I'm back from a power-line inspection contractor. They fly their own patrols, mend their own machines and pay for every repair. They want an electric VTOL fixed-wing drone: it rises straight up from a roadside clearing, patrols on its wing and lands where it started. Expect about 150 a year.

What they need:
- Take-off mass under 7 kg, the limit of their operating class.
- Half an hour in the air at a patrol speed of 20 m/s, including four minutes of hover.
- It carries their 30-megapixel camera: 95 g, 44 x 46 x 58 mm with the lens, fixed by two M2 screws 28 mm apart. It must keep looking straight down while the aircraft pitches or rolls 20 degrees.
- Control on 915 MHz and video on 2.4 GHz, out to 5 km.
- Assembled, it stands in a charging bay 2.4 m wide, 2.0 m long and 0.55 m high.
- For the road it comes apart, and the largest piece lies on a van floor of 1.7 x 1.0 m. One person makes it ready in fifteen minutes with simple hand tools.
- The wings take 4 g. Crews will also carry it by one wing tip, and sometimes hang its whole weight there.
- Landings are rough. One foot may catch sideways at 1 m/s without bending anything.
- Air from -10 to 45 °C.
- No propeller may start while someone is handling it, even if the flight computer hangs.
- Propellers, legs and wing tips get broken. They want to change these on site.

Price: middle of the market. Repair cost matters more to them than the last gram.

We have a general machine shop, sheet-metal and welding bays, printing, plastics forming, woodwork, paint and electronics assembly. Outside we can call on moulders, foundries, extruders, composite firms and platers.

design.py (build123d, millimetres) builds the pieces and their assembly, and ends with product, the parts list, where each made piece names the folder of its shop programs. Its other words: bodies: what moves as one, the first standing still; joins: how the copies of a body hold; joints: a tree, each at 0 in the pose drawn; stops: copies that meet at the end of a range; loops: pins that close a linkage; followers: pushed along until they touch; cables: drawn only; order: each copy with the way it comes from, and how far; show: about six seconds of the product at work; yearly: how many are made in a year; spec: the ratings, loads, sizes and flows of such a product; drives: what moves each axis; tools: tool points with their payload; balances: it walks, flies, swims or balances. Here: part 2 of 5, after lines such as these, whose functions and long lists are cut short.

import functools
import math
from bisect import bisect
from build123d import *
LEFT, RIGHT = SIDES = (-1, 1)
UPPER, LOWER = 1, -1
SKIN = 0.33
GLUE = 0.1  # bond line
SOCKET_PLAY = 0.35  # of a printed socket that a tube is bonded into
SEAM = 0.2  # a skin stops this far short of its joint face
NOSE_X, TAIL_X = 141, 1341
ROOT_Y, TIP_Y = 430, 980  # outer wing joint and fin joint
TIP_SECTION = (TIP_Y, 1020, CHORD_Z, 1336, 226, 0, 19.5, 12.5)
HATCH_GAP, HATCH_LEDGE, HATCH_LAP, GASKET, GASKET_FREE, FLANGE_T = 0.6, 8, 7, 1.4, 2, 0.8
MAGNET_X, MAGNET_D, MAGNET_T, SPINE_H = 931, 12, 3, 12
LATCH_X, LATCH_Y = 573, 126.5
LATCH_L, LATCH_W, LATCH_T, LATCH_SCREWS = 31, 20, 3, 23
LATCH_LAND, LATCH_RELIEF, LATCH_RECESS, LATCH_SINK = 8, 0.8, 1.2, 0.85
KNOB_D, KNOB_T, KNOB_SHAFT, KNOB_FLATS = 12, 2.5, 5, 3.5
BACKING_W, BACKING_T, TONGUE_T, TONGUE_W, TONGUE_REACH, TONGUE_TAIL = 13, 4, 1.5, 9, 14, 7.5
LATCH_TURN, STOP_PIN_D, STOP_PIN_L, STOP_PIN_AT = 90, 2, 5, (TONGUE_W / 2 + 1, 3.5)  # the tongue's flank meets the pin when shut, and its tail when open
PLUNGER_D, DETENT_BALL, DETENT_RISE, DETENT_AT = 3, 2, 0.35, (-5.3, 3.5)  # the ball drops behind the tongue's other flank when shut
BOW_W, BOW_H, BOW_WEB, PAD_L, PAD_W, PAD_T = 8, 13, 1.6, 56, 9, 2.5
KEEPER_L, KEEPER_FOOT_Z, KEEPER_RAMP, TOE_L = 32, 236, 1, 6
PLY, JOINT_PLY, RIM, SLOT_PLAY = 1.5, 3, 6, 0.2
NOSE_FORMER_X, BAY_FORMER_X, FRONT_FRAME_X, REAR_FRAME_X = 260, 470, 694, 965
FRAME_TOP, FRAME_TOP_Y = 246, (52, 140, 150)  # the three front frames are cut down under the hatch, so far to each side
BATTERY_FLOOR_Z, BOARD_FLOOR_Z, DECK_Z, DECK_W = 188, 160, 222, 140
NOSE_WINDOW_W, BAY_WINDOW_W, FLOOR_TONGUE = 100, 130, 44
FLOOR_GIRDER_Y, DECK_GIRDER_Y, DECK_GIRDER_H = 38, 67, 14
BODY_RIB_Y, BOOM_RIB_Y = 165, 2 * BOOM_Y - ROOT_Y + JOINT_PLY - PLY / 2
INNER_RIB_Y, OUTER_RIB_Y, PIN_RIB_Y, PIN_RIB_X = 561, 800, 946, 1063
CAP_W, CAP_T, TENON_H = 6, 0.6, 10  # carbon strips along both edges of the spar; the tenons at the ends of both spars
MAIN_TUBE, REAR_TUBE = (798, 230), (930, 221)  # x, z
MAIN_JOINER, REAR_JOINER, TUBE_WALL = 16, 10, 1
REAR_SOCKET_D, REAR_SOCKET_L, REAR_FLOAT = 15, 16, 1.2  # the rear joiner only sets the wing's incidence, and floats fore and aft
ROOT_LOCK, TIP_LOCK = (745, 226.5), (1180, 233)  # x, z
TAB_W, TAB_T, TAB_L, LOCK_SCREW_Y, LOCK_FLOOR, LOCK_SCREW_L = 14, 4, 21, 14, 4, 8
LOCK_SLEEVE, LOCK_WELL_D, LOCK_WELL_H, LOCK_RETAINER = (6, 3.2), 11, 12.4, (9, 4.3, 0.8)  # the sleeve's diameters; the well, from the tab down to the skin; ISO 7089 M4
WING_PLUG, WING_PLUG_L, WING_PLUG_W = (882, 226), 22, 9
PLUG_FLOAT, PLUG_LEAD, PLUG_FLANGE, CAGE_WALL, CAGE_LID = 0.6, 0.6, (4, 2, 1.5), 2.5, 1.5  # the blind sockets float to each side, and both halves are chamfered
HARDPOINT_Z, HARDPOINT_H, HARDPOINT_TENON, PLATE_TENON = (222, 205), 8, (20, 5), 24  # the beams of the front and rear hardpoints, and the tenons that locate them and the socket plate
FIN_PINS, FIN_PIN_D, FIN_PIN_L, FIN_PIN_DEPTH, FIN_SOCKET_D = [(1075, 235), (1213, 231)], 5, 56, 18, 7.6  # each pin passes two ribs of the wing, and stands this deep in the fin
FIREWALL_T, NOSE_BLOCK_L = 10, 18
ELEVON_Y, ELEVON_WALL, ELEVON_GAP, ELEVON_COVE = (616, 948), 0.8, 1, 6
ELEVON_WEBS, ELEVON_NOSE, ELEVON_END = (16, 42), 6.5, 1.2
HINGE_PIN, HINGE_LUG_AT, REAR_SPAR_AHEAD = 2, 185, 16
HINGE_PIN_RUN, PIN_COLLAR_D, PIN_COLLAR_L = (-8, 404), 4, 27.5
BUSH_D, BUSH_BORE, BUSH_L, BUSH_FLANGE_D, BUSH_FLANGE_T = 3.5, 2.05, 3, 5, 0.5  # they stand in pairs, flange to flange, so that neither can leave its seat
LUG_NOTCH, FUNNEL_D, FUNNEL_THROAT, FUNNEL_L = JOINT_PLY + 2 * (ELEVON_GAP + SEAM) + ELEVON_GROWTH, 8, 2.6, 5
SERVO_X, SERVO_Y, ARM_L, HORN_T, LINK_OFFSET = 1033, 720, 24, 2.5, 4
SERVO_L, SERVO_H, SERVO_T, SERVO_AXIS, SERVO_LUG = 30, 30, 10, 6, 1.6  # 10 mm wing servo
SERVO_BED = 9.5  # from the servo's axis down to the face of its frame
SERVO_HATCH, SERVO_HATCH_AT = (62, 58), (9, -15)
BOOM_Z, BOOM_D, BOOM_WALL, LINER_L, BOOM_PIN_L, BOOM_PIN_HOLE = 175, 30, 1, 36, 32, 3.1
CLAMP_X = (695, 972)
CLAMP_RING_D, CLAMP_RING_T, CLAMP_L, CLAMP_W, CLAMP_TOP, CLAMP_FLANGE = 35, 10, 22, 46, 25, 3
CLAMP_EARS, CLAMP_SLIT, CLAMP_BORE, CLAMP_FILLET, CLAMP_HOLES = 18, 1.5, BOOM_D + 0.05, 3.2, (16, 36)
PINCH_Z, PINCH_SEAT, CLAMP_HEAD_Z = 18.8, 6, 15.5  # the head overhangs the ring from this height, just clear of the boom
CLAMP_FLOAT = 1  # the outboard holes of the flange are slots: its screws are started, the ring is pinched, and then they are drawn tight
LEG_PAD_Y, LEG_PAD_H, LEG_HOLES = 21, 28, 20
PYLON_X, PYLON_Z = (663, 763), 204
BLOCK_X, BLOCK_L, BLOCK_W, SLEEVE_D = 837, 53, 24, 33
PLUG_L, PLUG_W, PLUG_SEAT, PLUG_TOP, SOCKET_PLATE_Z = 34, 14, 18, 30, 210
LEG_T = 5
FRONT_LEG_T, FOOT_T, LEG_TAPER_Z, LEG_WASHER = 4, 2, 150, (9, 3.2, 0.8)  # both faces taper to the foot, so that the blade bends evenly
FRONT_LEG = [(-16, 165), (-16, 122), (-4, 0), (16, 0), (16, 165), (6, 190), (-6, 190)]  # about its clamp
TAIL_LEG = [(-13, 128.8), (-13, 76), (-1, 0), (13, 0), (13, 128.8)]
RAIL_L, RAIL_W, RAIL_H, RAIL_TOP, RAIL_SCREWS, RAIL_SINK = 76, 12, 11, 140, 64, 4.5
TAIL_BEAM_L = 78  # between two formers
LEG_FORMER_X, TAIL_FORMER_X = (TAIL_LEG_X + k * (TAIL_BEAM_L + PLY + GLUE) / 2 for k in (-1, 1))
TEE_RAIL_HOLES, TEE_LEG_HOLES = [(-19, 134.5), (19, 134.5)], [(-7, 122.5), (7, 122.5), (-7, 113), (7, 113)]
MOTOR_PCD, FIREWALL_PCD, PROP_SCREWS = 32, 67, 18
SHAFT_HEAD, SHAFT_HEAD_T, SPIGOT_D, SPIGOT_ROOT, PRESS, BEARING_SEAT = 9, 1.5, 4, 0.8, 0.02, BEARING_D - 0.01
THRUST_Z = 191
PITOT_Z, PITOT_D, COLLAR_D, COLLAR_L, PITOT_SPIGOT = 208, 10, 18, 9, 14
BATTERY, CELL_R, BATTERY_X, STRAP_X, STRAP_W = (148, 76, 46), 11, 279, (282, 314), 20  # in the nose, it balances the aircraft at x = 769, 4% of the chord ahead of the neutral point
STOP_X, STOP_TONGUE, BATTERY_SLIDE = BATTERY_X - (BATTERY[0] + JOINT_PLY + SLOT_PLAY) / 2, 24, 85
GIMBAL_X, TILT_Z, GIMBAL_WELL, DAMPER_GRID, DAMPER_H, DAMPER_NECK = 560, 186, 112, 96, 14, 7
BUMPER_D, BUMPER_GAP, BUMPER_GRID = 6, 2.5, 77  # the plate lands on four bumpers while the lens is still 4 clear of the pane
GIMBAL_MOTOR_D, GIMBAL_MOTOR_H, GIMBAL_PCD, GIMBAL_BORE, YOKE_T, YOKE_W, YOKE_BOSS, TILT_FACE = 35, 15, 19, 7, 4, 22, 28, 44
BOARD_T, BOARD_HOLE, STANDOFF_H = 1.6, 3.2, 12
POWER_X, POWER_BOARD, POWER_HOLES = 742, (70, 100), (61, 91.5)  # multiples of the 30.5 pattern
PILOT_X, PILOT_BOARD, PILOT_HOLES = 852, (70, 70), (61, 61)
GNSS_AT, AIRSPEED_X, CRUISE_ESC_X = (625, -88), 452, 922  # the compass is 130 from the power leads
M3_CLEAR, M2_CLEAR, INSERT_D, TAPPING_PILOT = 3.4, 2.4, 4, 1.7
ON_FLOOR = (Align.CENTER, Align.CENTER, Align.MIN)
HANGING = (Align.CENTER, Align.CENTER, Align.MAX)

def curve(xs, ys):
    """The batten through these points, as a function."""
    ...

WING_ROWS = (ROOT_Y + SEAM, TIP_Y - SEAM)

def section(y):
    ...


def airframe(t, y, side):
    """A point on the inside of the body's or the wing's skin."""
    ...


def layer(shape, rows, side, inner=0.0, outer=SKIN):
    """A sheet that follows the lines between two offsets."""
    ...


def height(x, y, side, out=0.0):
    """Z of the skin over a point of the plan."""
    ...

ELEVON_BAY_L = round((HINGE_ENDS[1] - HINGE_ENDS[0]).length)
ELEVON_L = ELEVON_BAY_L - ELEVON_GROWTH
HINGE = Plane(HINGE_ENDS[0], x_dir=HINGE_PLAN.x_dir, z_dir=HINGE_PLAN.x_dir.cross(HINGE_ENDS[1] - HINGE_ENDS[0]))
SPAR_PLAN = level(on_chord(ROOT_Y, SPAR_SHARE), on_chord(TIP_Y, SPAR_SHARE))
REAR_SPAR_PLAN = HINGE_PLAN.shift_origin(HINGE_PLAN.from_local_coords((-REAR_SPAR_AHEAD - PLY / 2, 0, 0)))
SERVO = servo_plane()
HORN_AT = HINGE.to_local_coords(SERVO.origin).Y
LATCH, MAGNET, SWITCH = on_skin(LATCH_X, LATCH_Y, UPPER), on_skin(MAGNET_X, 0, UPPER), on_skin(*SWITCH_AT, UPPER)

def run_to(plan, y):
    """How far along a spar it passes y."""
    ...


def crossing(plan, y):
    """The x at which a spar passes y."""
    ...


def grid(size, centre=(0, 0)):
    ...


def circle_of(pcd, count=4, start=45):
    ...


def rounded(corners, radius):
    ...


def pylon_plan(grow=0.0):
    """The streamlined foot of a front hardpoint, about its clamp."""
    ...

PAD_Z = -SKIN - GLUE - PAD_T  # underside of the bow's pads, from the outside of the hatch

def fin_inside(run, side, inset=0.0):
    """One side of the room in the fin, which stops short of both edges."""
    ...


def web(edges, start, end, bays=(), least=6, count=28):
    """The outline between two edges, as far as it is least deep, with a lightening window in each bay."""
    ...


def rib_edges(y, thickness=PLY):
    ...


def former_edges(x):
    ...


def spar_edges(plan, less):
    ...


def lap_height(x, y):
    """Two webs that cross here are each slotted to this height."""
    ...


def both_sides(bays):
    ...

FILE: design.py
def former(x, half=200, bays=(), sill=None, window=None, under_hatch=0, deck=False, laps=(), oval=None, slots=()):
    """A frame across the body; window is its width and top, and a floor lies on its sill; oval is z, width and height, and a slot y and the same."""
    top, bottom = former_edges(x)
    with BuildPart() as frame:
        with BuildSketch():
            add(web((top, bottom), -half, half, count=64 if half > 200 else 40, least=10))
            if under_hatch:
                with Locations((0, FRAME_TOP)):
                    Rectangle(2 * under_hatch, 100, align=(Align.CENTER, Align.MIN), mode=Mode.SUBTRACT)
            if deck:
                with Locations((0, DECK_Z)):
                    Rectangle(DECK_W + SLOT_PLAY, 100, align=(Align.CENTER, Align.MIN), mode=Mode.SUBTRACT)
            if window:
                width, lintel = window
                foot = next(y for y in range(int(width / 2), 0, -1) if bottom(y) < sill - RIM)
                add(rounded([(-foot, sill), (foot, sill), (width / 2, (sill + lintel) / 2), (width / 2, lintel), (-width / 2, lintel), (-width / 2, (sill + lintel) / 2)]
                            if foot < width / 2 - 2 else [(-foot, sill), (foot, sill), (foot, lintel), (-foot, lintel)], 5), mode=Mode.SUBTRACT)
            if oval:
                with Locations((0, oval[0])):
                    Ellipse(oval[1] / 2, oval[2] / 2, mode=Mode.SUBTRACT)
            for y, z, width, high in slots:
                with Locations((y, z)):
                    Rectangle(width + SLOT_PLAY, high + SLOT_PLAY, mode=Mode.SUBTRACT)
            for a, b in both_sides(bays):
                roof = lambda y: min(top(y), FRAME_TOP if min(abs(a), abs(b)) < under_hatch else math.inf) - RIM - 1
                add(rounded([(a, bottom(a) + RIM + 1), (b, bottom(b) + RIM + 1), (b, roof(b)), (a, roof(a))], 3), mode=Mode.SUBTRACT)
            for y in laps:
                with Locations(*[(hand * y, lap_height(x, y)) for hand in SIDES]):
                    Rectangle(PLY + SLOT_PLAY, 60, align=(Align.CENTER, Align.MIN), mode=Mode.SUBTRACT)
        extrude(amount=PLY)
    return frame.part


def make_nose_former():
    return former(NOSE_FORMER_X, sill=BATTERY_FLOOR_Z, window=(NOSE_WINDOW_W, BATTERY_FLOOR_Z + JOINT_PLY + BATTERY[2] + 1), under_hatch=FRAME_TOP_Y[0], oval=(169, 60, 20))


def make_bay_former():
    return former(BAY_FORMER_X, BODY_RIB_Y - PLY / 2, [(78, 112), (120, 150)], BATTERY_FLOOR_Z, (BAY_WINDOW_W, DECK_Z - 10), FRAME_TOP_Y[1], True)


GIRDER_TENON_Z, GIRDER_TENON_H = BOARD_FLOOR_Z - 7, 8
GIRDER_SLOTS = [(hand * FLOOR_GIRDER_Y, GIRDER_TENON_Z, PLY, GIRDER_TENON_H) for hand in SIDES]


def make_front_frame():
    bays = [(78, 112), (120, 154), (190, 230), (246, 286), (302, 342)]
    return former(FRONT_FRAME_X, BOOM_RIB_Y - PLY / 2, bays, BOARD_FLOOR_Z, (BAY_WINDOW_W, DECK_Z - 10), FRAME_TOP_Y[2], True, [BODY_RIB_Y], slots=GIRDER_SLOTS)


MAGNET_Z = -SKIN - GLUE - MAGNET_T  # where the two magnets meet, from the outside of the hatch


def spine_top(x):
    """The spine runs parallel to the hatch's rear end, under its magnets."""
    on = MAGNET.from_local_coords((0, 0, MAGNET_Z - MAGNET_T + 1))
    return on.Z + (x - on.X) * MAGNET.x_dir.Z / MAGNET.x_dir.X


def make_spine():
    """Runs from the leg former through the rear frame, and carries the hatch's magnet in a notch at its front end."""
    front, rear = MAGNET_X - MAGNET_D, LEG_FORMER_X - (PLY + GLUE) / 2
    notch = [MAGNET.from_local_coords((k * (MAGNET_D + SLOT_PLAY) / 2, 0, MAGNET_Z - z)) for k, z in ((-1, MAGNET_T + GLUE), (1, MAGNET_T + GLUE), (1, 0), (-1, 0))]
    with BuildPart() as spine:
        with BuildSketch():
            Polygon((front, spine_top(front) - SPINE_H), (rear, spine_top(rear) - SPINE_H), (rear, spine_top(rear)), (front, spine_top(front)), align=None)
            Polygon(*[(p.X, p.Z) for p in notch], align=None, mode=Mode.SUBTRACT)
        extrude(amount=JOINT_PLY)
    return spine.part


def make_rear_frame():
    return former(REAR_FRAME_X, BOOM_RIB_Y - PLY / 2, [(70, 100), (108, 128)], BOARD_FLOOR_Z, (BAY_WINDOW_W - 10, 254), laps=[BODY_RIB_Y],
                  slots=[(0, spine_top(REAR_FRAME_X) - SPINE_H / 2, JOINT_PLY, SPINE_H + SLOT_PLAY), *GIRDER_SLOTS])


def make_leg_former():
    return former(LEG_FORMER_X, oval=(202, 190, 72))


def make_tail_former():
    return former(TAIL_FORMER_X, oval=(201, 130, 72))


def mortise(plan, thickness, width=PLY):
    """How wide a cut in a rib must be for a swept web or strip."""
    return round((width + thickness * plan.y_dir.X) / plan.y_dir.Y, 1)


def tenon_hole(plan, y, thickness):
    x = crossing(plan, y)
    return x, lap_height(x, y), mortise(plan, thickness), TENON_H


def rib(y, thickness, bays, holes=(), laps=(), end=None, windows=(), capped=False, start=None, oblongs=()):
    """A rib in the line of flight: holes are x, z, d; laps x, width; windows and oblongs x, z, length, height. The spar's caps run through a capped one."""
    x0, _, x1 = section(y)[:3]
    with BuildPart() as plate:
        with BuildSketch():
            add(web(rib_edges(y, thickness), start or math.ceil(x0), end or math.floor(x1), bays, least=8 if end else 4))
            for x, z, d in holes:
                with Locations((x, z)):
                    Circle(d / 2, mode=Mode.SUBTRACT)
            for x, width in laps:
                with Locations((x, lap_height(x, y))):
                    Rectangle(width, 60, align=(Align.CENTER, Align.MAX), mode=Mode.SUBTRACT)
            for x, z, length, high in windows:
                with Locations((x, z)):
                    Rectangle(length + SLOT_PLAY, high + SLOT_PLAY, mode=Mode.SUBTRACT)
            for x, z, length, high in oblongs:
                with Locations((x, z)):
                    SlotOverall(length, high, mode=Mode.SUBTRACT)
            for side in (UPPER, LOWER) if capped else ():
                x = crossing(SPAR_PLAN, y)
                slope = math.degrees(math.atan((height(x + 1, y, side) - height(x - 1, y, side)) / 2))
                with Locations(Pos(x, height(x, y, side)) * Rot(0, 0, slope)):
                    Rectangle(mortise(SPAR_PLAN, thickness, CAP_W) + SLOT_PLAY, 2 * (CAP_T + 4 * GLUE), mode=Mode.SUBTRACT)
        extrude(amount=thickness)
    return plate.part


FRAME_LAPS = [(x, PLY + SLOT_PLAY) for x in (FRONT_FRAME_X, REAR_FRAME_X)]
MAIN_SLEEVE_HOLE, REAR_SOCKET_HOLE = (*MAIN_TUBE, MAIN_JOINER + 2 * TUBE_WALL + SLOT_PLAY), (*REAR_TUBE, REAR_SOCKET_D + SLOT_PLAY)
JOINER_HOLES = [(*MAIN_TUBE, MAIN_JOINER + SLOT_PLAY), (*REAR_TUBE, REAR_JOINER + SLOT_PLAY)]
WING_ROOT_RIB_Y, TIP_RIB_Y = ROOT_Y + JOINT_PLY / 2, TIP_Y - JOINT_PLY / 2
ROOT_TAB_WINDOW, FLOAT_ROOM = (*ROOT_LOCK, TAB_W, TAB_T), 2 * PLUG_FLOAT - SLOT_PLAY
BOOM_MORTISES = [*((x, z + HARDPOINT_H - HARDPOINT_TENON[1] / 2, *HARDPOINT_TENON) for x, z in zip(CLAMP_X, HARDPOINT_Z)), (BLOCK_X, SOCKET_PLATE_Z + JOINT_PLY / 2, PLATE_TENON, JOINT_PLY)]
TIP_HOLES = [(x, z, FIN_PIN_D + SLOT_PLAY) for x, z in FIN_PINS]


def make_body_rib():
    return rib(BODY_RIB_Y, PLY, [(484, 548), (598, 684), (704, 780), (816, 904), (911, 950)], [MAIN_SLEEVE_HOLE], FRAME_LAPS)


def make_boom_rib():
    """Solid from the front hardpoint to the sleeve, where it carries the leg; the leads pass its oblong window."""
    return rib(BOOM_RIB_Y, PLY, [], [MAIN_SLEEVE_HOLE, (660, 233, 18), (WING_PLUG[0], 220, 18), (926, 216, 15)], windows=BOOM_MORTISES, oblongs=[(BLOCK_X, 229, 38, 18)])


def make_root_rib():
    return rib(ROOT_Y - JOINT_PLY / 2, JOINT_PLY, [], [MAIN_SLEEVE_HOLE, REAR_SOCKET_HOLE, (720, 235, 16), (772, 230, 22), (1002, 214, 11)],
               windows=[ROOT_TAB_WINDOW, (*WING_PLUG, WING_PLUG_L + FLOAT_ROOM, WING_PLUG_W + FLOAT_ROOM), *BOOM_MORTISES], oblongs=[(BLOCK_X, 229, 38, 18)])


def make_wing_root_rib():
    return rib(WING_ROOT_RIB_Y, JOINT_PLY, [(676, 724), (946, 1010)], [*JOINER_HOLES, (772, 229, 18), (853, 226, 20)],
               windows=[ROOT_TAB_WINDOW, (*WING_PLUG, WING_PLUG_L, WING_PLUG_W), tenon_hole(SPAR_PLAN, WING_ROOT_RIB_Y, JOINT_PLY)])


def spar_lap(y, thickness):
    return crossing(SPAR_PLAN, y), mortise(SPAR_PLAN, thickness) + SLOT_PLAY


def make_inner_rib():
    """Solid between the joiners, where it takes the spar's moment over to them."""
    return rib(INNER_RIB_Y, JOINT_PLY, [(950, 1022)], [*JOINER_HOLES, (770, 234, 16)], [spar_lap(INNER_RIB_Y, JOINT_PLY)],
               windows=[tenon_hole(REAR_SPAR_PLAN, INNER_RIB_Y, JOINT_PLY)], capped=True)


def make_outer_rib():
    return rib(OUTER_RIB_Y, PLY, [(922, 975), (982, 1032), (1056, 1140)], laps=[spar_lap(OUTER_RIB_Y, PLY)],
               end=math.floor(crossing(REAR_SPAR_PLAN, OUTER_RIB_Y) - PLY), capped=True)


def make_pin_rib():
    """Takes the inner ends of the fin's pins, so that they carry its bending to the spars and skins."""
    return rib(PIN_RIB_Y, PLY, [(1086, 1116), (1138, 1202)], TIP_HOLES, [spar_lap(PIN_RIB_Y, PLY)], start=PIN_RIB_X,
               end=math.floor(crossing(REAR_SPAR_PLAN, PIN_RIB_Y) - PLY), capped=True)


def make_tip_rib():
    hinge = HINGE.from_local_coords((0, (TIP_RIB_Y - HINGE.origin.Y) / HINGE.y_dir.Y, 0))
    return rib(TIP_RIB_Y, JOINT_PLY, [(1088, 1132)], [*TIP_HOLES, (hinge.X, hinge.Z, 2 * PIN_COLLAR_D)],
               windows=[(*TIP_LOCK, TAB_W, TAB_T), *(tenon_hole(plan, TIP_RIB_Y, JOINT_PLY) for plan in (SPAR_PLAN, REAR_SPAR_PLAN))])


def make_fin_rib():
    def edge(side):
        """The inside of the fin at both faces of the rib, as heights over x."""
        lines = [[fin_inside(run, side, 1.5 * GLUE) @ (k / 40) for k in range(41)] for run in (0, JOINT_PLY)]
        return [curve([p.X for p in line], [p.Z for p in line]) for line in lines]
    roof, floor = edge(UPPER), edge(LOWER)
    with BuildPart() as plate:
        with BuildSketch():
            add(web((lambda x: min(z(x) for z in roof), lambda x: max(z(x) for z in floor)), TIP_SECTION[1] + 9, TIP_SECTION[3] - 20, [(1088, 1126)], least=7))
            for x, z, d in TIP_HOLES:
                with Locations((x, z)):
                    Circle(d / 2, mode=Mode.SUBTRACT)
            with Locations(TIP_LOCK):
                Rectangle(TAB_W + SLOT_PLAY, TAB_T + SLOT_PLAY, mode=Mode.SUBTRACT)
        extrude(amount=JOINT_PLY)
    return plate.part


def spar(plan, ends, holes=(), laps=(), slots=(), less=0.0):
    """A swept web, tenoned into the two thick ribs at ends. Holes are y, d; laps y and the rib's thickness; slots take the hinge ribs."""
    skew = PLY / 2 * plan.y_dir.X / plan.y_dir.Y + GLUE
    tenon, middle = JOINT_PLY / plan.y_dir.Y, lambda y: (run_to(plan, y), lap_height(crossing(plan, y), y))
    with BuildPart() as plate:
        with BuildSketch():
            add(web(spar_edges(plan, less), run_to(plan, ends[0] + JOINT_PLY / 2) + skew, run_to(plan, ends[1] - JOINT_PLY / 2) - skew, count=6))
            for y, way in zip(ends, (1, -1)):
                with Locations(Pos(*middle(y)) * Pos(way * 2 * skew, 0)):
                    Rectangle(tenon + 2 * skew, TENON_H)
            for y, d in holes:
                with Locations(middle(y)):
                    Circle(d / 2, mode=Mode.SUBTRACT)
            for y, thickness in laps:
                with Locations(middle(y)):
                    Rectangle((thickness + PLY * plan.y_dir.X) / plan.y_dir.Y + SLOT_PLAY, 60, align=(Align.CENTER, Align.MIN), mode=Mode.SUBTRACT)
            for run in slots:
                at = plan.to_local_coords(HINGE.from_local_coords((-REAR_SPAR_AHEAD, run, 0)))
                with Locations(Pos(at.Y, at.Z) * Rot(0, 0, math.degrees(math.asin(HINGE.y_dir.Z)))):
                    Rectangle(JOINT_PLY + SLOT_PLAY, HINGE_TENON + SLOT_PLAY, mode=Mode.SUBTRACT)
        extrude(amount=PLY)
    return plate.part


def make_wing_spar():
    """The shear web between the caps; solid as far as the joiners reach."""
    holes = [*((y, 20) for y in range(600, 781, 36)), *((y, 16) for y in range(825, 920, 31))]
    return spar(SPAR_PLAN, (WING_ROOT_RIB_Y, TIP_RIB_Y), holes, [(INNER_RIB_Y, JOINT_PLY), (OUTER_RIB_Y, PLY), (PIN_RIB_Y, PLY)], less=CAP_T + GLUE)


def make_rear_spar():
    return spar(REAR_SPAR_PLAN, (INNER_RIB_Y, TIP_RIB_Y), slots=HINGE_RIBS_AT)


CAP_L = math.floor(run_to(SPAR_PLAN, TIP_Y - JOINT_PLY) - run_to(SPAR_PLAN, ROOT_Y + JOINT_PLY) - CAP_W)


def cap_plane(side):
    """In the middle of a spar cap, with Y along it and Z square to the skin."""
    middle = run_to(SPAR_PLAN, (ROOT_Y + TIP_Y) / 2)
    at = lambda across, along: (p := SPAR_PLAN.from_local_coords((across, middle + along, 0))) + Vector(0, 0, height(p.X, p.Y, side, -1.2 * GLUE - CAP_T / 2))
    along = at(0, CAP_L / 2) - at(0, -CAP_L / 2)
    normal = (at(1, 0) - at(-1, 0)).cross(along)
    return Plane(at(0, 0), x_dir=along.cross(normal), z_dir=normal)


def make_spar_cap():
    with BuildPart() as cap:
        Box(CAP_W, CAP_L, CAP_T)
    return cap.part


def hinge_height(x, run, side, out):
    """Height of the wing's skin in the frame of the elevon's hinge."""
    p = HINGE.from_local_coords((x, run, 0))
    for _ in range(2):
        q = p + HINGE.z_dir * (height(p.X, p.Y, side, out) - p.Z)
        p = p + HINGE.z_dir * (height(q.X, q.Y, side, out) - p.Z)
    return HINGE.to_local_coords(p).Z


def hinge_chord(run):
    """From the hinge back to the trailing edge."""
    at = lambda x: HINGE.from_local_coords((x, run, 0))
    short = [section(at(x).Y)[2] - at(x).X for x in (0, 100)]
    return 100 * short[0] / (short[0] - short[1])


HINGE_TENON = 8


def hinge_rib(run, lug=False):
    """Tenoned into the rear spar, it carries a bush for the hinge pin; those at the ends also close the wing, and are bonded to both skins."""
    faces = (run - JOINT_PLY / 2, run + JOINT_PLY / 2)
    edges = (lambda x: min(hinge_height(x, r, UPPER, -GLUE) for r in faces), lambda x: max(hinge_height(x, r, LOWER, -GLUE) for r in faces))
    with BuildPart() as plate:
        with BuildSketch():
            add(web(edges, -REAR_SPAR_AHEAD, -ELEVON_COVE if lug else math.floor(hinge_chord(run)), least=2.5, count=6))
            with Locations((-REAR_SPAR_AHEAD, 0)):
                Rectangle(2 * PLY, HINGE_TENON)
            if lug:
                SlotCenterPoint((-ELEVON_COVE / 2 - 1, 0), (0, 0), 9)
            Circle((BUSH_D + GLUE) / 2, mode=Mode.SUBTRACT)
        extrude(amount=JOINT_PLY)
    return plate.part


HINGE_RIBS_AT = (-ELEVON_GAP - SEAM - JOINT_PLY / 2, HINGE_LUG_AT, ELEVON_BAY_L + ELEVON_GAP + SEAM + JOINT_PLY / 2)
ELEVON_BUSHES_AT = (BUSH_L / 2, HINGE_LUG_AT - (LUG_NOTCH + BUSH_L) / 2, ELEVON_L - BUSH_L / 2)
FUNNELS_AT = (BUSH_L + 1, HINGE_LUG_AT + LUG_NOTCH / 2 + 1)


def make_inner_hinge_rib():
    return hinge_rib(HINGE_RIBS_AT[0])


def make_hinge_lug():
    return hinge_rib(HINGE_RIBS_AT[1], lug=True)


def make_outer_hinge_rib():
    return hinge_rib(HINGE_RIBS_AT[2])


def on_sill(x):
    """The x, y of a floor's tongue, which lies on the sill of the frame at x."""
    return [(x + k * PLY / 2, FLOOR_TONGUE / 2) for k in (-1, 1)]


def floor_plan(edge):
    """From the x, y of its right edge."""
    with BuildSketch() as plan:
        Polygon(*[(x, -y) for x, y in edge], *edge[::-1], align=None)
    return plan.sketch


def make_battery_floor():
    """Reaches through the nose former, whose window holds the battery down; the battery slides in along it."""
    shoulder = NOSE_FORMER_X + PLY / 2
    with BuildPart() as floor:
        with BuildSketch():
            add(floor_plan([(STOP_X - 9, 20), (shoulder, 34), (shoulder, 46), (STRAP_X[1] + STRAP_W, 46), (BAY_FORMER_X - PLY / 2, 28), *on_sill(BAY_FORMER_X)]))
            with Locations(*[(x, hand * (BATTERY[1] / 2 + 1)) for x in STRAP_X for hand in SIDES]):
                RectangleRounded(STRAP_W + 2, 3, 1, mode=Mode.SUBTRACT)
            for x, length in ((299, 56), (385, 96)):
                with Locations((x, 0)):
                    RectangleRounded(length, 44, 12, mode=Mode.SUBTRACT)
            with Locations((STOP_X, 0)):
                Rectangle(JOINT_PLY + SLOT_PLAY, STOP_TONGUE + SLOT_PLAY, mode=Mode.SUBTRACT)
        extrude(amount=JOINT_PLY)
    return floor.part


def make_battery_stop():
    with BuildPart() as stop:
        with BuildSketch() as outline:
            Rectangle(40, 12, align=(Align.CENTER, Align.MIN))
            fillet(outline.vertices().group_by(Axis.Y)[-1], 6)
            Rectangle(STOP_TONGUE, JOINT_PLY, align=(Align.CENTER, Align.MAX))
        extrude(amount=JOINT_PLY)
    return stop.part


def make_board_floor():
    with BuildPart() as floor:
        with BuildSketch():
            add(floor_plan([*on_sill(FRONT_FRAME_X), (FRONT_FRAME_X + PLY / 2, 54), (POWER_X + 50, 54), (PILOT_X - 34, 66), (PILOT_X + 34, 66), (REAR_FRAME_X - PLY / 2, 44), *on_sill(REAR_FRAME_X)]))
            with Locations(*grid(POWER_HOLES, (POWER_X, 0))):
                Circle(M3_CLEAR / 2, mode=Mode.SUBTRACT)
            with Locations(*grid(PILOT_HOLES, (PILOT_X, 0))):
                Circle(BOARD_HOLE / 2, mode=Mode.SUBTRACT)
            for x, length in ((POWER_X, 70), ((POWER_X + PILOT_X) / 2, 28), (PILOT_X, 44)):
                with Locations((x, 0)):
                    RectangleRounded(length, 2 * FLOOR_GIRDER_Y - 12, 8, mode=Mode.SUBTRACT)
        extrude(amount=PLY)
    return floor.part


def make_floor_girder():
    """Between the board floor and the belly, tenoned into both frames; it takes the pull on the main plug."""
    with BuildPart() as girder:
        with BuildSketch():
            add(web((lambda x: BOARD_FLOOR_Z, rib_edges(FLOOR_GIRDER_Y)[1]), FRONT_FRAME_X + PLY / 2, REAR_FRAME_X - PLY / 2, count=6))
            with Locations(((FRONT_FRAME_X + REAR_FRAME_X) / 2, GIRDER_TENON_Z)):
                Rectangle(REAR_FRAME_X - FRONT_FRAME_X + PLY, GIRDER_TENON_H)
        extrude(amount=PLY)
    return girder.part


DECK_X, DECK_L = (BAY_FORMER_X + FRONT_FRAME_X) / 2, FRONT_FRAME_X - BAY_FORMER_X


def make_gimbal_deck():
    with BuildPart() as deck:
        with BuildSketch():
            with Locations((DECK_X, 0)):
                Rectangle(DECK_L + PLY, DECK_W)
            with Locations((GNSS_AT[0], GNSS_AT[1] + GNSS_D / 4)):  # for the satellite receiver
                SlotOverall(1.5 * GNSS_D, GNSS_D, rotation=90)
            with Locations((GIMBAL_X, 0)):
                Circle(GIMBAL_WELL / 2, mode=Mode.SUBTRACT)
                with PolarLocations(BUMPER_GRID / math.sqrt(2) + BUMPER_D / 2, 4, 45):
                    SlotCenterToCenter(BUMPER_D, BUMPER_D + 3)
                RectangleRounded(GIMBAL_MOTOR_D + 9, DECK_GIRDER_Y - PLY, 6, align=(Align.CENTER, Align.MIN), mode=Mode.SUBTRACT)  # for the hanger
                with GridLocations(DAMPER_GRID, DAMPER_GRID, 2, 2):
                    Circle(DAMPER_NECK / 2, mode=Mode.SUBTRACT)
            for x, length in ((BAY_FORMER_X + 17, 20), (FRONT_FRAME_X - 39, 60)):
                with Locations((x, 0)):
                    RectangleRounded(length, GIMBAL_WELL, 8, mode=Mode.SUBTRACT)
        extrude(amount=PLY)
    return deck.part


def make_deck_girder():
    with BuildPart() as girder:
        with BuildSketch():
            with Locations((DECK_X, DECK_Z)):
                Rectangle(DECK_L - PLY, DECK_GIRDER_H, align=(Align.CENTER, Align.MAX))
        extrude(amount=PLY)
    return girder.part


HARDPOINT_W = ROOT_Y - JOINT_PLY - BOOM_RIB_Y - PLY / 2


def make_socket_plate():
    with BuildPart() as plate:
        with BuildSketch():
            Rectangle(PLUG_L + 18, HARDPOINT_W)
            Rectangle(PLATE_TENON, HARDPOINT_W + 2 * PLY)
            Rectangle(PLUG_L + 2 * PLUG_FLOAT, PLUG_W + 2 * PLUG_FLOAT, mode=Mode.SUBTRACT)
        extrude(amount=JOINT_PLY)
    return plate.part


def filling(stations, half):
    """The room inside the body through these stations, less the bond line."""
    rims = []
    for x in stations:
        width = next(y / 20 for y in range(20 * half, 0, -1) if section(y / 20)[0] < x < section(y / 20)[2])
        ring = [Vector(x, y := width * math.cos(a), height(x, y, UPPER if math.sin(a) > 0 else LOWER)) for a in (math.radians(5 + 10 * k) for k in range(36))]
        middle = sum(ring, Vector()) / len(ring)
        rims.append(Wire([Edge.make_spline([p + (middle - p).normalized() * GLUE * (1.5 if p.Z > middle.Z + 5 else 2.5) for p in ring], periodic=True, parameters=list(range(37)))]))
    return Solid.make_loft(rims)


def make_nose_block():
    with BuildPart() as block:
        add(filling([NOSE_X + NOSE_BLOCK_L * k / 3 for k in range(4)], 40))
        with BuildSketch(Plane.YZ.offset(NOSE_X)):
            with Locations((0, PITOT_Z)):
                Circle((PITOT_SPIGOT + 2 * GLUE) / 2)
        extrude(amount=NOSE_BLOCK_L, mode=Mode.SUBTRACT)
    return block.part


def make_firewall():
    with BuildPart() as wall:
        add(filling([TAIL_X - FIREWALL_T * k / 3 for k in (3, 2, 1, 0)], 50))
        with BuildSketch(Plane.YZ.offset(TAIL_X)):
            with Locations((0, THRUST_Z)):
                Circle(29)
                with Locations(*circle_of(FIREWALL_PCD)):
                    Circle(6, mode=Mode.SUBTRACT)
                    Circle(INSERT_D / 2)
        extrude(amount=-FIREWALL_T, mode=Mode.SUBTRACT)
    return wall.part


def hardpoint(foot, beam_z, wedge=None):
    """A foot that reaches out through the skin to a boom clamp, under a beam that is tenoned and bonded between two ribs. Z from the boom's axis."""
    with BuildPart() as block:
        with BuildSketch(Plane.XY.offset(CLAMP_TOP)):
            RectangleRounded(CLAMP_L + 2, CLAMP_W, 3)
        extrude(amount=beam_z + HARDPOINT_H - CLAMP_TOP)
        with Locations((0, 0, beam_z)):
            Box(CLAMP_L + 2, HARDPOINT_W, HARDPOINT_H, align=ON_FLOOR)
        with Locations((0, 0, beam_z + HARDPOINT_H)):
            Box(HARDPOINT_TENON[0], HARDPOINT_W + 2 * PLY, HARDPOINT_TENON[1], align=HANGING)
        if wedge:
            with BuildSketch(Plane.XY.offset(wedge)):
                add(foot)
            extrude(amount=beam_z + 2 - wedge)
            with BuildSketch(Plane.XY.offset(wedge + 1.5)):
                add(pylon_plan(-1.5))
                Rectangle(CLAMP_L + 2, HARDPOINT_W, mode=Mode.SUBTRACT)
            extrude(amount=beam_z, mode=Mode.SUBTRACT)
            with BuildSketch(Plane.XY.offset(CLAMP_TOP + 12)):  # pockets over the inserts
                with GridLocations(0, CLAMP_HOLES[1], 1, 2):
                    RectangleRounded(CLAMP_L - 2, 6, 2)
            extrude(amount=beam_z, mode=Mode.SUBTRACT)
        with BuildSketch(Plane.XY.offset(CLAMP_TOP + 2)):
            RectangleRounded(CLAMP_L - 2, CLAMP_HOLES[1] - 10, 3)
        extrude(amount=beam_z, mode=Mode.SUBTRACT)
        with Locations(*[(x, y, CLAMP_TOP) for x, y in grid(CLAMP_HOLES)]):
            Cylinder(INSERT_D / 2, 8, align=ON_FLOOR, mode=Mode.SUBTRACT)
    return block.part


def make_front_hardpoint():
    return hardpoint(pylon_plan(), HARDPOINT_Z[0] - BOOM_Z, PYLON_Z - BOOM_Z)


def make_rear_hardpoint():
    return hardpoint(None, HARDPOINT_Z[1] - BOOM_Z)


def make_tail_hardpoint():
    """Two feet through the belly for the tail leg's rail, under a beam whose cheeks are bonded to two formers."""
    with BuildPart() as block:
        with Locations((0, 0, 5)):
            Box(TAIL_BEAM_L, RAIL_W - 2, RAIL_H - 2, align=ON_FLOOR)
        with Locations((0, 0, 7)), GridLocations(TAIL_BEAM_L - 2, 0, 2, 1):
            Box(2, 40, 15, align=ON_FLOOR)
        with GridLocations(RAIL_SCREWS, 0, 2, 1):
            Cylinder(RAIL_W / 2, RAIL_H + 3, align=ON_FLOOR)
            Cylinder(INSERT_D / 2, 10, align=ON_FLOOR, mode=Mode.SUBTRACT)
    return block.part


def make_rear_socket():
    """Bonded in the root rib; Z runs inboard from the joint, and its bore is a slot along X."""
    with BuildPart() as socket:
        Cylinder(REAR_SOCKET_D / 2, REAR_SOCKET_L, align=ON_FLOOR)
        with Locations((0, 0, JOINT_PLY + GLUE)):
            Cylinder(REAR_SOCKET_D / 2 + 3, 1.5, align=ON_FLOOR)
        with BuildSketch():
            SlotCenterToCenter(REAR_FLOAT, REAR_JOINER + SLOT_PLAY)
        extrude(amount=REAR_SOCKET_L, mode=Mode.SUBTRACT)
        chamfer(socket.faces().sort_by(Axis.Z)[0].inner_wires()[0].edges(), 0.5)
    return socket.part


def make_lock_tab():
    """Its head is bonded behind one rib; its tongue runs along +Y through both."""
    with BuildPart() as tab:
        with BuildSketch():
            with Locations((0, -JOINT_PLY)):
                Rectangle(TAB_W + 10, 4, align=(Align.CENTER, Align.MAX))
                Rectangle(TAB_W, TAB_L + JOINT_PLY, align=(Align.CENTER, Align.MIN))
        extrude(amount=TAB_T)
        chamfer(tab.edges().filter_by(Axis.Z).group_by(Axis.Y)[-1], 2)
        with Locations((0, LOCK_SCREW_Y, TAB_T)):
            Hole(3 / 2)
    return tab.part

def make_lock_block():
    """Bonded inside the outer wing. A screw from below clamps the tab to a metal sleeve in its floor, and stands in that sleeve as a shear pin.
    A well leads the key up from the skin; undone, the screw drops clear of the tab and lies on a washer in the well's mouth."""
    with BuildPart() as block:
        with Locations((0, JOINT_PLY, -LOCK_FLOOR)):
            Box(TAB_W + 4.5, TAB_L - JOINT_PLY, LOCK_FLOOR + TAB_T + 2, align=(Align.CENTER, Align.MIN, Align.MIN))
        with Locations((0, JOINT_PLY, TAB_T / 2)):
            Box(TAB_W + 16, 2, TAB_T + 12, align=(Align.CENTER, Align.MIN, Align.CENTER))
        with Locations((0, 0, TAB_T / 2)):
            Box(TAB_W + 0.5, 2 * TAB_L + 2, TAB_T + 0.4, mode=Mode.SUBTRACT)
        with Locations((0, LOCK_SCREW_Y, -LOCK_WELL_H)):
            Cylinder(LOCK_WELL_D / 2, LOCK_WELL_H - LOCK_FLOOR, align=ON_FLOOR)
            Cylinder((LOCK_SLEEVE[0] + SLOT_PLAY) / 2, LOCK_WELL_H, align=ON_FLOOR, mode=Mode.SUBTRACT)
            Cylinder((LOCK_RETAINER[0] + SLOT_PLAY) / 2, LOCK_RETAINER[2], align=ON_FLOOR, mode=Mode.SUBTRACT)
        with Locations((0, LOCK_SCREW_Y, TAB_T)):  # clears the screw's tip
            Cylinder(M3_CLEAR / 2, TAB_T, align=ON_FLOOR, mode=Mode.SUBTRACT)
    return block.part


def make_lock_sleeve():
    with BuildPart() as sleeve:
        add(tube(*LOCK_SLEEVE, LOCK_FLOOR))
        chamfer(sleeve.faces().sort_by(Axis.Z)[-1].outer_wire().edges(), 0.3)
    return sleeve.part


# ================================================================ Elevons and servos
def elevon_section(run, inset):
    """Square to the hinge: a round nose about the pin, and the wing's own lines behind it."""
    chord = hinge_chord(run) - 8.5 * inset
    radius = (hinge_height(0, run, UPPER, SKIN) - hinge_height(0, run, LOWER, SKIN)) / 2 - inset
    upper, lower = ([(0, run, side * radius), *[(x, run, hinge_height(x, run, side, SKIN - inset)) for x in (chord / 2, chord - 0.5)]] for side in (UPPER, LOWER))
    return Face(Wire([Edge.make_three_point_arc(lower[0], (-radius, run, 0), upper[0]), Edge.make_three_point_arc(*upper),
                      Edge.make_line(upper[2], lower[2]), Edge.make_three_point_arc(*lower[::-1])]))


def make_elevon(hand):
    """Three straight cells, each open at both ends, so that the powder is rodded and blown out. Two funnels lead the pin to the bushes that it meets from inside."""
    with BuildPart() as room:
        loft([elevon_section(run, ELEVON_WALL) for run in (-1, ELEVON_L + 1)], ruled=True)
        with Locations(*[(x, ELEVON_L / 2, 0) for x in ELEVON_WEBS]):
            Box(ELEVON_WALL, 2 * ELEVON_L, 40, mode=Mode.SUBTRACT)
        with Locations((ELEVON_WEBS[0], HORN_AT, 0)):  # bulkhead over the horn
            Box(60, HORN_T - 0.5, 40, align=(Align.MAX, Align.CENTER, Align.CENTER), mode=Mode.SUBTRACT)
        for run, width in ((0, 2 * ELEVON_END), (HINGE_LUG_AT, LUG_NOTCH + 2 * ELEVON_END), (ELEVON_L, 2 * ELEVON_END)):  # cheeks that carry the bushes
            with Locations((ELEVON_NOSE, run, 0)):
                Box(30, width, 40, align=(Align.MAX, Align.CENTER, Align.CENTER), mode=Mode.SUBTRACT)
    with BuildPart() as elevon:
        loft([elevon_section(run, 0) for run in (0, ELEVON_L)], ruled=True)
        add(room.part, mode=Mode.SUBTRACT)
        with Locations(*[(0, run, 0) for run in ELEVON_BUSHES_AT]):
            Cylinder(BUSH_D / 2 + 1.5, BUSH_L, rotation=(90, 0, 0))
        with Locations(*[Pos(0, run - 1, 0) * Rot(-90, 0, 0) for run in FUNNELS_AT]):
            Cone(BUSH_D / 2 + 1, FUNNEL_D / 2 + ELEVON_WALL, FUNNEL_L + 1, align=ON_FLOOR)
        with Locations(*[Pos(0, run, 0) * Rot(-90, 0, 0) for run in FUNNELS_AT]):
            Cone(FUNNEL_THROAT / 2, FUNNEL_D / 2, FUNNEL_L, align=ON_FLOOR, mode=Mode.SUBTRACT)
        with Locations(*[(0, run, 0) for run in ELEVON_BUSHES_AT]):
            Cylinder((BUSH_D + GLUE) / 2, BUSH_L + 2 * GLUE, rotation=(90, 0, 0), mode=Mode.SUBTRACT)
        with BuildSketch(Plane.XZ.offset(-HINGE_LUG_AT)):
            with Locations((ELEVON_NOSE - 1, 0)):
                Rectangle(30, 40, align=(Align.MAX, Align.CENTER))
        extrude(amount=LUG_NOTCH / 2, both=True, mode=Mode.SUBTRACT)
        with BuildSketch(Plane.XZ.offset(-HORN_AT)):  # horn
            Polygon((1, -8), (-3.4, -ARM_L - 0.8), (2.5, -ARM_L - 2.5), (ELEVON_WEBS[0] + 0.2, -7), align=None)
            with Locations((0, -ARM_L)):
                Circle(3.6)
                Circle(1.05, mode=Mode.SUBTRACT)
        extrude(amount=HORN_T / 2, both=True)
        with BuildSketch(Plane.XZ):
            Circle(FUNNEL_THROAT / 2)
            with Locations(((ELEVON_NOSE + ELEVON_WEBS[0]) / 2, 0)):  # the way for the rod through the bulkhead
                Circle(3.5)
        extrude(amount=-ELEVON_L, mode=Mode.SUBTRACT)
        if hand == LEFT:
            mirror(about=Plane.XZ, mode=Mode.REPLACE)
    return elevon.part


def make_hinge_bush():
    """Z from the middle of its seat toward its flange; the bore has a lead-in at both ends."""
    with BuildPart() as bush:
        Cylinder(BUSH_D / 2, BUSH_L)
        with Locations((0, 0, BUSH_L / 2)):
            Cylinder(BUSH_FLANGE_D / 2, BUSH_FLANGE_T, align=ON_FLOOR)
        Cylinder(BUSH_BORE / 2, 2 * BUSH_L, mode=Mode.SUBTRACT)
        chamfer(bush.edges().filter_by(GeomType.CIRCLE).group_by(SortBy.RADIUS)[0], 0.35)
    return bush.part


SERVO_LUG_Y = -5 - SERVO_H / 2
SERVO_LUGS = [(SERVO_L / 2 - SERVO_AXIS + k * (SERVO_L / 2 + 3), SERVO_LUG_Y) for k in (-1, 1)]
SERVO_SOCKET = Pos(SERVO_L / 2 - SERVO_AXIS, SERVO_LUG_Y - SERVO_H / 2, 0) * Rot(90, 0, 0) * Rot(0, 0, 90)
COVER_SCREWS = grid((SERVO_HATCH[0] - 7, SERVO_HATCH[1] - 7), SERVO_HATCH_AT)


def make_servo_frame(hand):
    """Bonded between both skins: a ledge for the cover, and two brackets that the servo's lugs are screwed up to."""
    with BuildPart() as frame:
        with BuildSketch(Plane.XY.offset(-SERVO_BED)):
            with Locations(SERVO_HATCH_AT):
                RectangleRounded(SERVO_HATCH[0] + 8, SERVO_HATCH[1] + 8, 6)
                RectangleRounded(SERVO_HATCH[0] - 14, SERVO_HATCH[1] - 8, 4, mode=Mode.SUBTRACT)
        extrude(amount=1.2)
        with Locations(*[(x, y, -SERVO_BED) for x, y in COVER_SCREWS]):
            Cylinder(2.6, 7.5, align=ON_FLOOR)
            Cylinder(TAPPING_PILOT / 2, 7.5, align=ON_FLOOR, mode=Mode.SUBTRACT)
        for (x, y), way in zip(SERVO_LUGS, (-1, 1)):
            with Locations((x + way * 7.25, y, -SERVO_BED)):
                Box(2.5, 14, 40, align=ON_FLOOR)
            with Locations((x + way * 2.9, y, SERVO_LUG / 2)):
                Box(11.2, 9, 7 - SERVO_LUG / 2, align=ON_FLOOR)
            with Locations((x, y, 0)):
                Cylinder(TAPPING_PILOT / 2, 20, mode=Mode.SUBTRACT)
        add(layer(airframe, WING_ROWS, UPPER, -GLUE, 20).moved(SERVO.location.inverse()), mode=Mode.SUBTRACT)
        if hand == LEFT:
            mirror(about=Plane.XZ, mode=Mode.REPLACE)
    return frame.part


SERVO_COVER_T = 0.6


def make_servo_cover():
    with BuildPart() as cover:
        with BuildSketch():
            with Locations(SERVO_HATCH_AT):
                RectangleRounded(*SERVO_HATCH, 4)
            with Locations(*COVER_SCREWS):
                Circle(M2_CLEAR / 2, mode=Mode.SUBTRACT)
            SlotOverall(24, 4.5, mode=Mode.SUBTRACT)
        extrude(amount=SERVO_COVER_T)
    return cover.part


def make_servo_case():
    with BuildPart() as case:
        with Locations((SERVO_L / 2 - SERVO_AXIS, SERVO_LUG_Y, 0)):
            Box(SERVO_L, SERVO_H, SERVO_T)
            fillet(case.edges().filter_by(Axis.Y), 1.5)
            Box(SERVO_L + 12, 8, SERVO_LUG)
        with Locations(*SERVO_LUGS):
            Cylinder(M2_CLEAR / 2, SERVO_T, mode=Mode.SUBTRACT)
        with BuildSketch(Plane.XZ.offset(4)):  # output bearing
            Circle(4.5)
        extrude(amount=2)
        with BuildSketch(Plane.XZ.offset(4)):
            Circle(2.55)
        extrude(amount=8, mode=Mode.SUBTRACT)
        add(plug_socket(SERVO_PLUG, SERVO_SOCKET), mode=Mode.SUBTRACT)
    return case.part


def make_servo_arm():
    with BuildPart() as arm:
        with BuildSketch(Plane.XZ):
            Circle(4.6)
            Polygon((-4.6, 0), (-2.8, -ARM_L), (2.8, -ARM_L), (4.6, 0), align=None)
            with Locations((0, -ARM_L)):
                Circle(2.8)
                Circle(1.05, mode=Mode.SUBTRACT)
        extrude(amount=HORN_T / 2, both=True)
        with BuildSketch(Plane.XZ):
            Circle(3.8)
        extrude(amount=3.9)
        with BuildSketch(Plane.XZ):  # 25-tooth spline
            Circle(2.5)
        extrude(amount=11.9)
    return arm.part


def make_link_ball():
    with BuildPart() as ball:
        Sphere(2.4)
        Cylinder(1.8, 2 * LINK_OFFSET - HORN_T)
        Cylinder(1.02, 6, mode=Mode.SUBTRACT)
    return ball.part


LINK_L, LINK_THREAD = 16, 8


def make_ball_link():
    with BuildPart() as link:
        Cylinder(3.8, 2.8)
        with BuildSketch(Plane.YZ.offset(3)):
            Circle(1.9)
        extrude(amount=LINK_L - 3)
        Sphere(2.42, mode=Mode.SUBTRACT)
        with BuildSketch(Plane.YZ.offset(LINK_L)):
            Circle(1)
        extrude(amount=-LINK_THREAD - 2, mode=Mode.SUBTRACT)
    return link.part


# ================================================================ Hatch latch
def make_latch_plate():
    with BuildPart() as plate:
        with BuildSketch():
            RectangleRounded(LATCH_L, LATCH_W, 4)
        extrude(amount=LATCH_T)
        with GridLocations(0, LATCH_W + LATCH_LAND, 1, 2):  # relieved to sit in the hollow of the skin
            Box(LATCH_L, LATCH_W, LATCH_RELIEF, align=ON_FLOOR, mode=Mode.SUBTRACT)
        with Locations((0, 0, LATCH_T)):
            CounterBoreHole((KNOB_SHAFT + 0.1) / 2, KNOB_D / 2 + 0.5, LATCH_RECESS)
            with GridLocations(LATCH_SCREWS, 0, 2, 1):
                CounterBoreHole(M2_CLEAR / 2, 4.5 / 2, LATCH_SINK)
    return plate.part


WAVE_GAP, WAVE_SQUEEZE = 0.6, 0.2
LATCH_LIFT = 0.15  # the plate's land bridges the hollow of the skin
TONGUE_Z = PAD_Z - BACKING_T  # top of the tongue, from the outside of the hatch
KNOB_Z = LATCH_LIFT + LATCH_T - LATCH_RECESS + WAVE_GAP
KNOB_REACH = KNOB_Z - TONGUE_Z


def make_latch_knob():
    """Turned by a coin between two stops: its slot lies fore and aft only when shut. Its flats key the tongue."""
    with BuildPart() as knob:
        Cylinder(KNOB_D / 2, KNOB_T, align=ON_FLOOR)
        chamfer(knob.edges().sort_by(Axis.Z)[-1], 0.5)
        Cylinder(KNOB_SHAFT / 2, KNOB_REACH + TONGUE_T - 0.1, align=HANGING)
        with Locations((0, 0, KNOB_T)):
            Box(KNOB_D, 2, 1.2, align=HANGING, mode=Mode.SUBTRACT)
        with Locations(*[(k * (KNOB_FLATS / 2 + 1), 0, -KNOB_REACH) for k in (-1, 1)]):
            Box(2, KNOB_SHAFT, TONGUE_T, align=HANGING, mode=Mode.SUBTRACT)
        with Locations((0, 0, 0.1 - KNOB_REACH - TONGUE_T)):
            Cylinder(2 / 2, 4, align=ON_FLOOR, mode=Mode.SUBTRACT)
            Cylinder(1.6 / 2, 5, align=ON_FLOOR, mode=Mode.SUBTRACT)
    return knob.part


def make_latch_backing():
    with BuildPart() as plate:
        with BuildSketch():
            RectangleRounded(LATCH_L, BACKING_W, 3)
            Circle(KNOB_SHAFT / 2 + 0.15, mode=Mode.SUBTRACT)
        extrude(amount=BACKING_T)
        with Locations((0, 0, BACKING_T)), GridLocations(LATCH_SCREWS, 0, 2, 1):
            Hole(2 / 2)
        for at, d in ((STOP_PIN_AT, STOP_PIN_D), (DETENT_AT, PLUNGER_D)):
            with Locations((*at, BACKING_T)):
                Hole((d - PRESS) / 2)
    return plate.part


def make_plunger():
    """The body of a ball plunger; Z from its mouth."""
    with BuildPart() as body:
        Cylinder(PLUNGER_D / 2, BACKING_T - GLUE, align=ON_FLOOR)
        Cylinder(DETENT_BALL / 2 + 0.02, DETENT_BALL + 0.5, align=ON_FLOOR, mode=Mode.SUBTRACT)
    return body.part


def make_detent_ball():
    with BuildPart() as ball:
        Sphere(DETENT_BALL / 2)
    return ball.part


def make_latch_tongue():
    with BuildPart() as tongue:
        with BuildSketch() as outline:
            with Locations((0, (TONGUE_REACH - TONGUE_W / 2) / 2)):
                SlotOverall(TONGUE_REACH + TONGUE_W / 2, TONGUE_W, rotation=90)
            heel = STOP_PIN_AT[1] - STOP_PIN_D / 2
            Polygon((-TONGUE_W / 2, 0), (-TONGUE_W / 2, -TONGUE_TAIL), (heel, -TONGUE_TAIL), (heel, 0), align=None)
            fillet(outline.vertices().group_by(Axis.Y)[0], 1)
            add(Circle(KNOB_SHAFT / 2 + 0.1, mode=Mode.PRIVATE) & Rectangle(KNOB_FLATS + 0.2, TONGUE_W, mode=Mode.PRIVATE), mode=Mode.SUBTRACT)
        extrude(amount=TONGUE_T)
    return tongue.part


def make_latch_keeper():
    """Bonded under the hatch flange and to the body rib. The tongue rides up a ramp, and draws the bow's pad down on the two toes."""
    rib, catch, clear = BODY_RIB_Y - PLY / 2 - GLUE / 2, TONGUE_Z + GLUE / 2, TONGUE_REACH + 1.5
    at = lambda y, z: tuple(LATCH.to_local_coords(Vector(LATCH_X, y, z)))[1:]
    top = [at(y, height(LATCH_X, y, UPPER, -GASKET - FLANGE_T - 1.8 * GLUE)) for y in (147, 143, 139, 135, 132)]
    lip, knee = top[-1][0], at(rib - PLY, 256)
    with BuildPart() as keeper:
        with BuildSketch(Plane.YZ):
            Polygon((lip, catch), (clear + 4, catch), knee, at(rib - PLY, KEEPER_FOOT_Z), at(rib, KEEPER_FOOT_Z), at(rib, 260), *top, align=None)
        extrude(amount=KEEPER_L / 2, both=True)
        for way in (-1, 1):
            with BuildSketch(Plane.YZ.offset(way * KEEPER_L / 2)):  # gusset
                Polygon((clear, catch), at(rib - PLY, KEEPER_FOOT_Z), knee, align=None)
            extrude(amount=-way * 2.5)
            with BuildSketch(Plane.XY.offset(PAD_Z)):  # toe
                Polygon(*[(way * x, y) for x, y in ((clear, lip), (PAD_L / 2 - TOE_L, lip), (PAD_L / 2 - TOE_L, -1), (PAD_L / 2, -1), (PAD_L / 2, lip + 4), (clear, lip + 16))][::way], align=None)
            extrude(amount=-4)
            with BuildSketch(Plane.XZ):  # ramp
                Polygon(*[(way * x, catch + z) for x, z in ((5, 0), (clear - 0.5, 0), (clear - 0.5, KEEPER_RAMP), (12, KEEPER_RAMP))][::way], align=None)
            extrude(amount=-clear, mode=Mode.SUBTRACT)
    return keeper.part


# ================================================================ Booms, legs and pitot tube
def clamp_outline():
    with BuildSketch() as outline:
        Circle(CLAMP_RING_D / 2)
        Rectangle(LEG_PAD_Y, LEG_PAD_H, align=(Align.MIN, Align.CENTER))
        Rectangle(CLAMP_EARS, CLAMP_TOP, align=(Align.CENTER, Align.MIN))
        with Locations((0, CLAMP_TOP)):
            Rectangle(CLAMP_W, CLAMP_FLANGE, align=(Align.CENTER, Align.MAX))
        offset(amount=CLAMP_FILLET, kind=Kind.INTERSECTION)  # rounds the inside corners for the cutter
        offset(amount=-CLAMP_FILLET)
    return outline.sketch


def make_boom_clamp():
    """A slit collar about X. Its flange screws to the wing; the pad on +Y takes a leg."""
    with BuildPart() as clamp:
        with BuildSketch(Plane.YZ):
            add(clamp_outline())
            Circle(CLAMP_BORE / 2, mode=Mode.SUBTRACT)
            Rectangle(CLAMP_SLIT, CLAMP_TOP, align=(Align.CENTER, Align.MIN), mode=Mode.SUBTRACT)
        extrude(amount=CLAMP_L / 2, both=True)
        with Locations((0, 0, CLAMP_HEAD_Z)), GridLocations(CLAMP_RING_T + CLAMP_L, 0, 2, 1):
            Box(CLAMP_L, CLAMP_W, CLAMP_W, align=HANGING, mode=Mode.SUBTRACT)
        with BuildSketch(Plane.XZ.offset(CLAMP_EARS / 2)):  # seat for the pinch screw's head
            with Locations((0, PINCH_Z)):
                Circle(PINCH_SEAT / 2)
        extrude(amount=CLAMP_W / 2, mode=Mode.SUBTRACT)
        with BuildSketch(Plane.XY.offset(CLAMP_TOP)):
            for x, y in grid(CLAMP_HOLES):
                with Locations((x, y if y > 0 else y - CLAMP_FLOAT / 2)):
                    Circle(M3_CLEAR / 2) if y > 0 else SlotCenterToCenter(CLAMP_FLOAT, M3_CLEAR, rotation=90)
        extrude(amount=-CLAMP_FLANGE, mode=Mode.SUBTRACT)
        for d, way in ((M3_CLEAR, 1), (3, -1)):  # pinch screw: clear in one ear, tapped in the other
            with BuildSketch(Plane.XZ):
                with Locations((0, PINCH_Z)):
                    Circle(d / 2)
            extrude(amount=way * CLAMP_W / 2, mode=Mode.SUBTRACT)
        for d, depth in ((3, 6), (2.5, 7.2)):
            with BuildSketch(Plane.XZ.offset(-LEG_PAD_Y)):
                with GridLocations(0, LEG_HOLES, 1, 2):
                    Circle(d / 2)
            extrude(amount=depth, mode=Mode.SUBTRACT)
    return clamp.part


def make_plug_block():
    """Sleeves the boom over its cable window, and carries the plug that enters the wing."""
    with BuildPart() as block:
        with BuildSketch(Plane.YZ):
            Circle(SLEEVE_D / 2)
            Polygon((-SLEEVE_D / 2 + 1.5, 6), (SLEEVE_D / 2 - 1.5, 6), (BLOCK_W / 2, CLAMP_TOP + 0.5), (-BLOCK_W / 2, CLAMP_TOP + 0.5), align=None)
            Circle((BOOM_D + SOCKET_PLAY) / 2, mode=Mode.SUBTRACT)
        extrude(amount=BLOCK_L / 2, both=True)
        for z, size in ((PLUG_SEAT, (PLUG_L + SLOT_PLAY, PLUG_W + SLOT_PLAY)), (0, (PLUG_L - 4, PLUG_W - 3))):
            with Locations((0, 0, z)):
                Box(*size, 30, align=ON_FLOOR, mode=Mode.SUBTRACT)
        with Locations((0, 0, PLUG_SEAT)), GridLocations((BLOCK_L + PLUG_L) / 2, 0, 2, 1):  # pockets
            Box((BLOCK_L - PLUG_L) / 2 - 3, BLOCK_W - 3, CLAMP_TOP, align=ON_FLOOR, mode=Mode.SUBTRACT)
        Cylinder(BOOM_PIN_HOLE / 2, SLEEVE_D, rotation=(90, 0, 0), mode=Mode.SUBTRACT)
    return block.part


def leg(outline, holes, thickness=LEG_T):
    with BuildPart() as blade:
        with BuildSketch() as profile:
            Polygon(*outline, align=None)
            fillet(profile.vertices().sort_by_distance((*outline[1], 0))[0], 300)
            fillet(profile.vertices().group_by(Axis.Y)[0] + profile.vertices().group_by(Axis.Y)[-1], 2)
            with Locations(*holes):
                Circle(M3_CLEAR / 2, mode=Mode.SUBTRACT)
        extrude(amount=thickness)
    return blade.part


FRONT_LEG_HOLES = [(0, BOOM_Z + k * LEG_HOLES / 2) for k in (-1, 1)]


def make_front_leg():
    taper = (FRONT_LEG_T - FOOT_T) / 2
    with BuildPart() as blade:
        add(leg(FRONT_LEG, FRONT_LEG_HOLES, FRONT_LEG_T))
        with BuildSketch(Plane.YZ):
            Polygon((0, 0), (LEG_TAPER_Z, 0), (0, taper), align=None)
            Polygon((0, FRONT_LEG_T), (0, FRONT_LEG_T - taper), (LEG_TAPER_Z, FRONT_LEG_T), align=None)
        extrude(amount=CLAMP_W, both=True, mode=Mode.SUBTRACT)
    return blade.part


def make_tail_leg():
    return leg(TAIL_LEG, TEE_LEG_HOLES)
